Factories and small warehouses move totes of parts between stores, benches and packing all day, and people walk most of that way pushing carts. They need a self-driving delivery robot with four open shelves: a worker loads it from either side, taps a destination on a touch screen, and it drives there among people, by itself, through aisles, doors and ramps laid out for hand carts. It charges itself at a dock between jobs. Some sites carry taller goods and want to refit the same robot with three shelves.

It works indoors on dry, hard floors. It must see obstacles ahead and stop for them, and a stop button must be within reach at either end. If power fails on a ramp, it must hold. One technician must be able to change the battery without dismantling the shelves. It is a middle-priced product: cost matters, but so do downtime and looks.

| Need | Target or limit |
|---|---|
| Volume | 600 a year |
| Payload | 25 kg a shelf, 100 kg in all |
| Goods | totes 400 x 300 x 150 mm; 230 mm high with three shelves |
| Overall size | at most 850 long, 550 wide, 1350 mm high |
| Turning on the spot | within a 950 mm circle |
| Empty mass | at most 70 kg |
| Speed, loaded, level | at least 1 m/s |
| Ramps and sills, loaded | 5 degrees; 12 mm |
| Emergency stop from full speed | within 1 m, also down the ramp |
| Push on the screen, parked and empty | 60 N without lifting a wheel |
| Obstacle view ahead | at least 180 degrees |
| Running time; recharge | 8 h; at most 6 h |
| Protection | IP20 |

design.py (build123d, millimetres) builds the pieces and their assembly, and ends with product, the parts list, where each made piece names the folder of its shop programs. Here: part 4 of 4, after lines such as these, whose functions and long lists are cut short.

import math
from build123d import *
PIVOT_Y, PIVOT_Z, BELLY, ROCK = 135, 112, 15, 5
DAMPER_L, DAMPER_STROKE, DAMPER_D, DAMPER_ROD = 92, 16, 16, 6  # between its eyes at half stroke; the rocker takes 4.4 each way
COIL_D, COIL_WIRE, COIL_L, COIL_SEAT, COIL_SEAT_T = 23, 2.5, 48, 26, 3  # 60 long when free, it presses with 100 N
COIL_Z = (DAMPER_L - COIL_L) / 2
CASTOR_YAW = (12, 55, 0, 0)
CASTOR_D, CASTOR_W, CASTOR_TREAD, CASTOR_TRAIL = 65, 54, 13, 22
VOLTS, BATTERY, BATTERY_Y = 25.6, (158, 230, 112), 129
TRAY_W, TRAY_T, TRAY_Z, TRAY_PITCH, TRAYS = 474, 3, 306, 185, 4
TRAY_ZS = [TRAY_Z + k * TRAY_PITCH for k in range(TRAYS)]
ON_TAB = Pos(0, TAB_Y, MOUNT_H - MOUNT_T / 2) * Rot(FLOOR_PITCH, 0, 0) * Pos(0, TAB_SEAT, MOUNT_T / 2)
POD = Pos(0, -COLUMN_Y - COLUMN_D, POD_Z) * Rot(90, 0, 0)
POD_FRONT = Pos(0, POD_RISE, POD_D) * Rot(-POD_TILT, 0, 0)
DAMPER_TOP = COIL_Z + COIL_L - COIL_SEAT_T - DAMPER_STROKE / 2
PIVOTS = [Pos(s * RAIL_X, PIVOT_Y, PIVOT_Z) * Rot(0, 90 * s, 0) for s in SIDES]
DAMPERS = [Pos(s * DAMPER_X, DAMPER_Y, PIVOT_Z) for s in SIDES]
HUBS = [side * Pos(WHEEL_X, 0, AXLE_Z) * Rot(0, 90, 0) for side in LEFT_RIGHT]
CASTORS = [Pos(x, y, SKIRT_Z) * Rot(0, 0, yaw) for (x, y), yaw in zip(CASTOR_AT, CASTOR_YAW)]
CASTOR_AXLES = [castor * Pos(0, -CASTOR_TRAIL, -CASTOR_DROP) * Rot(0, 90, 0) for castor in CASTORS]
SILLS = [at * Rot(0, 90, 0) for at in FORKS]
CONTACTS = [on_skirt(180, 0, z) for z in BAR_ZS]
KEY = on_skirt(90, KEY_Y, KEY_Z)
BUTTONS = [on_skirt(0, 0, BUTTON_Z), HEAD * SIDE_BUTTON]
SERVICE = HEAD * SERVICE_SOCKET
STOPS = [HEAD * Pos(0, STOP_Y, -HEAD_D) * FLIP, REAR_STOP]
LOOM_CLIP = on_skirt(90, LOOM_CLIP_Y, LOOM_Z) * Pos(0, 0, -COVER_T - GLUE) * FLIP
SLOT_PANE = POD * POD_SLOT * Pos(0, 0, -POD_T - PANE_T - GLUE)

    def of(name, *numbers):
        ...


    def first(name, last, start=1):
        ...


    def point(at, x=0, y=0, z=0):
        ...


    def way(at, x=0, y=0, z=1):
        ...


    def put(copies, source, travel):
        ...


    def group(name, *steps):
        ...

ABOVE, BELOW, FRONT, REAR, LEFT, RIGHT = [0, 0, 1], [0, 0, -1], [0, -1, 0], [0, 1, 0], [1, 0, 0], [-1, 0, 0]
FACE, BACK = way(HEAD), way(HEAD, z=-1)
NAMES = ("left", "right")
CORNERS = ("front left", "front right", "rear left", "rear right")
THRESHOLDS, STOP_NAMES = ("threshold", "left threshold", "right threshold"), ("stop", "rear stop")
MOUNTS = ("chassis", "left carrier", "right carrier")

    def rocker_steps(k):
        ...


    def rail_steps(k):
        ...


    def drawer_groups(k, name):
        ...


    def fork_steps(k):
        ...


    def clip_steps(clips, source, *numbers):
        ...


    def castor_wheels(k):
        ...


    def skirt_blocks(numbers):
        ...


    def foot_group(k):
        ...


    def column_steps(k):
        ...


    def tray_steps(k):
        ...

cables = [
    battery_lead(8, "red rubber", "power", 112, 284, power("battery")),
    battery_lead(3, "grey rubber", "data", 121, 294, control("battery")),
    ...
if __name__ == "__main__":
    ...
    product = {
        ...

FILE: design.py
        "joins": [
            *[[f"{name}-{n}", f"Pivot block-{(n + 1) // 2}", "press"] for name in ("Bush", "Block dowel") for n in range(1, 5)],
            *[[f"Pivot pin-{k}", f"Wheel carrier-{k}", "press"] for k in (1, 2)],
            *[[f"Buffer-{n}", "Base plate-1", "glue"] for n in range(1, 5)],
            ["Clip nut-1", "Left wheel box-1", "press"],
            ["Clip nut-2", "Right wheel box-1", "press"],
            ["Battery pad-1", "Battery strap-1", "glue"],
            ["Pad film-1", "Battery pad-1", "glue"],
            ["Slit liner-1", "Middle plate-1", "glue"],
            ["Cable bush-1", "Middle plate-1", "snap"],
            *[[f"Skirt block-{n}", skirt, "glue"] for n, skirt in enumerate(["Front skirt-1"] * 4 + ["Rear skirt-1"] * 4 + ["Side skirt-1"] * 2 + ["Side skirt-2"] * 2, 1)],
            *[[f"Skirt insert-{n}", f"Skirt block-{n}", "press"] for n in range(1, 13)],
            ["Plug saddle-1", "Front skirt-1", "glue"],
            *[[copy, "Rear skirt-1", "glue"] for copy in ("Plug saddle-2", "Loom clip-1")],
            *[[f"Saddle insert-{n}", f"Plug saddle-{(n + 1) // 2}", "press"] for n in range(1, 5)],
            *[[f"Seam strip-{n}", f"Side skirt-{(n + 1) // 2}", "glue"] for n in range(1, 5)],
            *[[f"{name}-{n}", "Front skirt-1", "glue"] for name in ("Front bar", "Ultrasonic sensor", "Aerial") for n in (1, 2)],
            *[[f"LED strip-{n}", bar, "glue"] for n, bar in enumerate(["Front column-1"] * 2 + ["Rear column-1"] * 2, 1)],
            *[[f"Diffuser-{n}", f"Column foot-{(n + 1) // 2}", "glue"] for n in range(1, 5)],
            *[[copy, "Front column-1", "snap"] for copy in first("Hole plug", 2) + ["Camera bush-1"]],
            ["Pod window-1", "Camera pod-1", "glue"],
            ["Slot window-1", "Camera pod-1", "glue"],
            *[[copy, "Camera mount-1", "press"] for copy in first("Floor sensor nut", 2)],
            *[[copy, "Camera pod-1", "press"] for copy in first("Pod insert", 2)],
            *[[copy, "Head back-1", "press"] for copy in first("Neck insert", 4)],
            *[[copy, "Head bezel-1", "press"] for copy in first("Bezel insert", 8)],
            *[[copy, "Screen clamp-1", "press"] for copy in first("Clinch standoff", 4)],
            ["Loudspeaker-1", "Head back-1", "glue"],
            ["Microphone strip-1", "Head bezel-1", "glue"],
        ],
        "joints": [
            *[{"name": f"{name} suspension", "type": "hinge", "on": "chassis", "moves": f"{name} carrier", "at": point(at), "axis": LEFT, "range": [-ROCK, ROCK]} for name, at in zip(NAMES, PIVOTS)],
            *[{"name": f"{name} damper eye", "type": "hinge", "on": f"{name} carrier", "moves": f"{name} damper", "at": point(at), "axis": LEFT} for name, at in zip(NAMES, DAMPERS)],
            *[{"name": f"{name} damper stroke", "type": "slide", "on": f"{name} damper", "moves": f"{name} damper rod", "at": point(at, z=DAMPER_TOP), "axis": ABOVE} for name, at in zip(NAMES, DAMPERS)],
            *[{"name": f"{name} drive", "type": "hinge", "on": f"{name} carrier", "moves": f"{name} wheel", "at": point(at), "axis": LEFT} for name, at in zip(NAMES, HUBS)],
            *[{"name": f"{name} swivel", "type": "hinge", "on": on, "moves": f"{name} castor", "at": point(at), "axis": ABOVE} for name, on, at in zip(CORNERS, ("chassis", *MOUNTS), CASTORS)],
            *[{"name": f"{name} roll", "type": "hinge", "on": f"{name} castor", "moves": f"{name} castor wheels", "at": point(at), "axis": way(at)} for name, at in zip(CORNERS, CASTOR_AXLES)],
            *[{"name": f"{name} roll", "type": "hinge", "on": on, "moves": f"{name} wheel", "at": point(at), "axis": LEFT} for name, on, at in zip(THRESHOLDS, MOUNTS, SILLS)],
            {"name": "key turn", "type": "hinge", "on": "chassis", "moves": "key", "at": point(KEY), "axis": way(KEY), "range": [0, 90], "holds_by": ["Key switch-1", "Key-1"]},
            *[{"name": f"{name} press", "type": "slide", "on": "chassis", "moves": f"{name} button", "at": point(at), "axis": way(at, z=-1), "range": [0, 4],
               "holds_by": [f"Stop button body-{k}", f"Stop button head-{k}"]} for k, (name, at) in enumerate(zip(STOP_NAMES, STOPS), 1)],
        ],
        "stops": [{"joint": f"{name} suspension", "at": at, "between": [f"Wheel carrier-{k}", f"Buffer-{n}"]} for k, name in enumerate(NAMES, 1) for at, n in ((ROCK, k), (-ROCK, k + 2))],
        "loops": [{"between": [f"{name} damper rod", "chassis"], "at": point(at, z=DAMPER_L), "axis": LEFT} for name, at in zip(NAMES, DAMPERS)],
        "springs": [{"copy": f"Damper spring-{k}", "from": [f"{name} damper", point(at, z=COIL_Z)], "to": [f"{name} damper rod", point(at, z=COIL_Z + COIL_L)]}
                    for k, (name, at) in enumerate(zip(NAMES, DAMPERS), 1)],
        "drives": [{"joint": f"{name} drive", "by": [f"Hub motor stator-{k}", f"Hub motor rotor-{k}"], "rated": 8, "peak": 20, "speed": 834, "brake": True} for k, name in enumerate(NAMES, 1)],
        "rolls": {"along": FRONT, "wheels": [["left drive", "Tyre-1"], ["right drive", "Tyre-2"]]},
        "tools": [{"on": f"Tray-{k}", "at": [0, 0, z + TRAY_T], "payload_kg": 25} for k, z in enumerate(TRAY_ZS, 1)],
        "carries": [{"on": [copy], "newtons": 245} for copy in first("Tray", TRAYS)],
        "cables": cables,
        # The base is built on a stand. Each lead is laid in its clips before they are screwed shut, and all are plugged in before any skirt goes on.
        # An end skirt is wired aside and unplugs itself as it is drawn off, after its four screws: the tail for the battery and its plug, the nose for the fuses.
        "order": [
            {"put": ["Base plate-1"]},
            put(first("Chassis post", 4), ABOVE, 20), put(first("Post screw", 4), BELOW, 25), put(first("Buffer", 4), ABOVE, 10),
            put(first("Cradle spacer", 4), ABOVE, 10), put("Battery cradle-1", ABOVE, 120),
            group("strap", "Battery strap-1", put("Battery pad-1", BELOW, 120), put("Pad film-1", BELOW, 120)), put("@strap", ABOVE, 130), put(first("Strap screw", 4), ABOVE, 15),
            *rocker_steps(1), *rocker_steps(2), *fork_steps(1), *fork_steps(2), *fork_steps(3),
            *[put([f"Castor stem-{k}", f"Castor body-{k}", *castor_wheels(k)], BELOW, 30) for k in range(1, 5)],
            put(first("Castor washer", 4), ABOVE, 25), put(first("Castor nut", 4), ABOVE, 25),
            put(["Wheel driver-1", "Navigation computer-1"], ABOVE, 140), put(first("Box screw", 8), ABOVE, 15),
            group("left box", "Left wheel box-1", put("Clip nut-1", LEFT, 10)), group("right box", "Right wheel box-1", put("Clip nut-2", RIGHT, 10)),
            put("@left box", ABOVE, 110), put("@right box", ABOVE, 110), put(first("Wheel box screw", 6), ABOVE, 15),
            *clip_steps("Cable clip-1", RIGHT, 1), *clip_steps("Cable clip-2", LEFT, 2),
            put(first("Board standoff", 9), ABOVE, 15), put(["Power board-1", "Control board-1"], ABOVE, 130), put(first("Board screw", 9), ABOVE, 15),
            *drawer_groups(1, "Nose"), *drawer_groups(2, "Tail"), put("@socket 1", ABOVE, 20), put("@socket 2", ABOVE, 20), put(first("Stand screw", 4), ABOVE, 15),
            put("Battery-1", REAR, 260), put("Battery retainer-1", REAR, 20), put(first("Retainer screw", 2), ABOVE, 10),
            group("lidar", "Lidar hanger-1", put("Lidar-1", ABOVE, 20), put(first("Lidar screw", 4), BELOW, 10)),
            group("middle deck", "Middle plate-1", put("Cable bush-1", ABOVE, 10), put("@lidar", BELOW, 35), put(first("Hanger screw", 4), BELOW, 10),
                  put(first("Deck post", 4), ABOVE, 10), put(first("Deck post screw", 4), BELOW, 20)),
            *rail_steps(1), *rail_steps(2), put("@middle deck", ABOVE, 30), put(first("Post screw", 6, 5) + first("Rail screw", 6), ABOVE, 55), put("Slit liner-1", ABOVE, 55),
            *clip_steps(of("Cable clip", 3, 4, 5), LEFT, 3, 4, 5),
            group("deck", "Deck plate-1", put(first("Mast socket", 2), BELOW, 15), put(first("Socket screw", 4), BELOW, 15), *clip_steps(first("Wire clip", 2), BELOW, 6, 7)),
            put("@deck", ABOVE, 20), put(first("Deck plate screw", 4), ABOVE, 20),
            group("tail", "Rear skirt-1", *skirt_blocks((5, 6, 7, 8)), put(first("Charging contact", 2), way(CONTACTS[0]), 10), put(first("Contact screw", 4), way(CONTACTS[0]), 15),
                  *[put(first(name, n), way(CONTACTS[0], z=-1), 15) for name, n in (("Contact sleeve", 4), ("Contact washer", 2), ("Ring terminal", 2), ("Contact nut", 4))],
                  put(["Key switch-1", "Key-1"], way(KEY), 35), put("Key switch nut-1", way(KEY, z=-1), 35), put("Loom clip-1", way(LOOM_CLIP), 10), put("@plug 2", FRONT, 20)),
            put("@tail", REAR, 280),
            *[step for k, source in ((1, LEFT), (2, RIGHT)) for step in (
                group(f"side {k}", f"Side skirt-{k}", *skirt_blocks((7 + 2 * k, 8 + 2 * k))), put(f"@side {k}", source, 50))],
            group("nose", "Front skirt-1", *skirt_blocks((1, 2, 3, 4)), put(first("Front bar", 2) + first("Ultrasonic sensor", 2) + ["Resume button-1"], way(BUTTONS[0]), 30),
                  put(first("Aerial", 2) + ["Button nut-1"], way(BUTTONS[0], z=-1), 30), put("@plug 1", REAR, 20)),
            put("@nose", FRONT, 280), put(first("Skirt screw", 12), BELOW, 15), put(first("Seam strip", 2), LEFT, 10), put(first("Seam strip", 4, 3), RIGHT, 10),
            put("Deck cover-1", ABOVE, 40), put(first("Deck cover screw", 4), ABOVE, 15),
            group("pod", "Camera pod-1", put(first("Pod insert", 2), REAR, 10), put("Pod window-1", way(POD * POD_FRONT), 15), put("Slot window-1", way(SLOT_PANE, z=-1), 10)),
            group("camera", "Camera mount-1", put(first("Floor sensor nut", 2), way(POD * ON_TAB, z=-1), 10), put("Floor sensor-1", way(POD * ON_TAB), 10),
                  put(first("Floor sensor screw", 2), way(POD * ON_TAB), 15), put("Depth camera-1", FRONT, 30), put(first("Camera screw", 2), REAR, 15)),
            foot_group(1), foot_group(2),
            group("front mast", "Front column-1", put("Camera bush-1", FRONT, 10), put("@camera", FRONT, 20), *column_steps(1), put("@pod", FRONT, 45), put(first("Pod screw", 2), REAR, 50), put(first("Hole plug", 2), REAR, 10)),
            group("rear mast", "Rear column-1", put("Release button-1", REAR, 25), {"put": ["Release button nut-1"], "path": [[0, -21, 0], [0, 0, 100]]},
                  put(["Stop button body-2", "Stop button head-2"], REAR, 35), {"put": ["Stop button nut-2"], "path": [[0, -26.7, 0], [0, 0, 55]]},
                  *column_steps(2), put("Rear cap-1", ABOVE, 10), put(first("Rear cap screw", 2), ABOVE, 25)),
            put("@front mast", ABOVE, 15), put("@rear mast", ABOVE, 15), put(first("Foot screw", 8), ABOVE, 15),
            *[step for k in range(1, TRAYS + 1) for step in tray_steps(k)],
            group("neck", "Head back-1", put(first("Neck insert", 4) + ["Loudspeaker-1"], FACE, 15), put(["Stop button body-1", "Stop button head-1"], BACK, 35), put("Stop button nut-1", FACE, 30),
                  put("Head bracket-1", FACE, 60), put(first("Neck screw", 4), FACE, 15)),
            put("@neck", ABOVE, 20), put(first("Head bracket screw", 4), ABOVE, 25),
            group("clamp", "Screen clamp-1", put(first("Clinch standoff", 4), FACE, 10)),
            group("face", "Head bezel-1", put(first("Bezel insert", 8), BACK, 10), put(["Touch screen-1", "Microphone strip-1"], BACK, 45), put("@clamp", BACK, 40), put(first("Screen clamp screw", 4), BACK, 10),
                  put("Screen board-1", BACK, 30), put(first("Screen board screw", 4), BACK, 10),
                  put(["Screen button-1", "Service socket-1"], way(SERVICE), 25), put(of("Button nut", 2, 3), way(SERVICE, z=-1), 25)),
            put("@face", FACE, 45), put(first("Head screw", 4), BACK, 45),
        ],
        "show": [
            {"light": True, "seconds": 0.5},
            {"move": {f"{name} swivel": 180 - yaw for name, yaw in zip(CORNERS, CASTOR_YAW)}, "seconds": 1},
            {"move": {"roll": 900, **{f"{name} roll": -math.degrees(900 / (CASTOR_D / 2)) for name in CORNERS}}, "seconds": 2.5},
            {"move": {f"{name} swivel": -yaw for name, yaw in zip(CORNERS, CASTOR_YAW)}, "seconds": 0.7},
            {"move": {"roll": 0, **{f"{name} roll": -math.degrees(1800 / (CASTOR_D / 2)) for name in CORNERS}}, "seconds": 2},
        ],
        "spec": {"grams": 62500, "size": [TRAY_W, None, None], "volts": VOLTS, "watts": 80, "ip": 20, "run_hours": 8},
    }
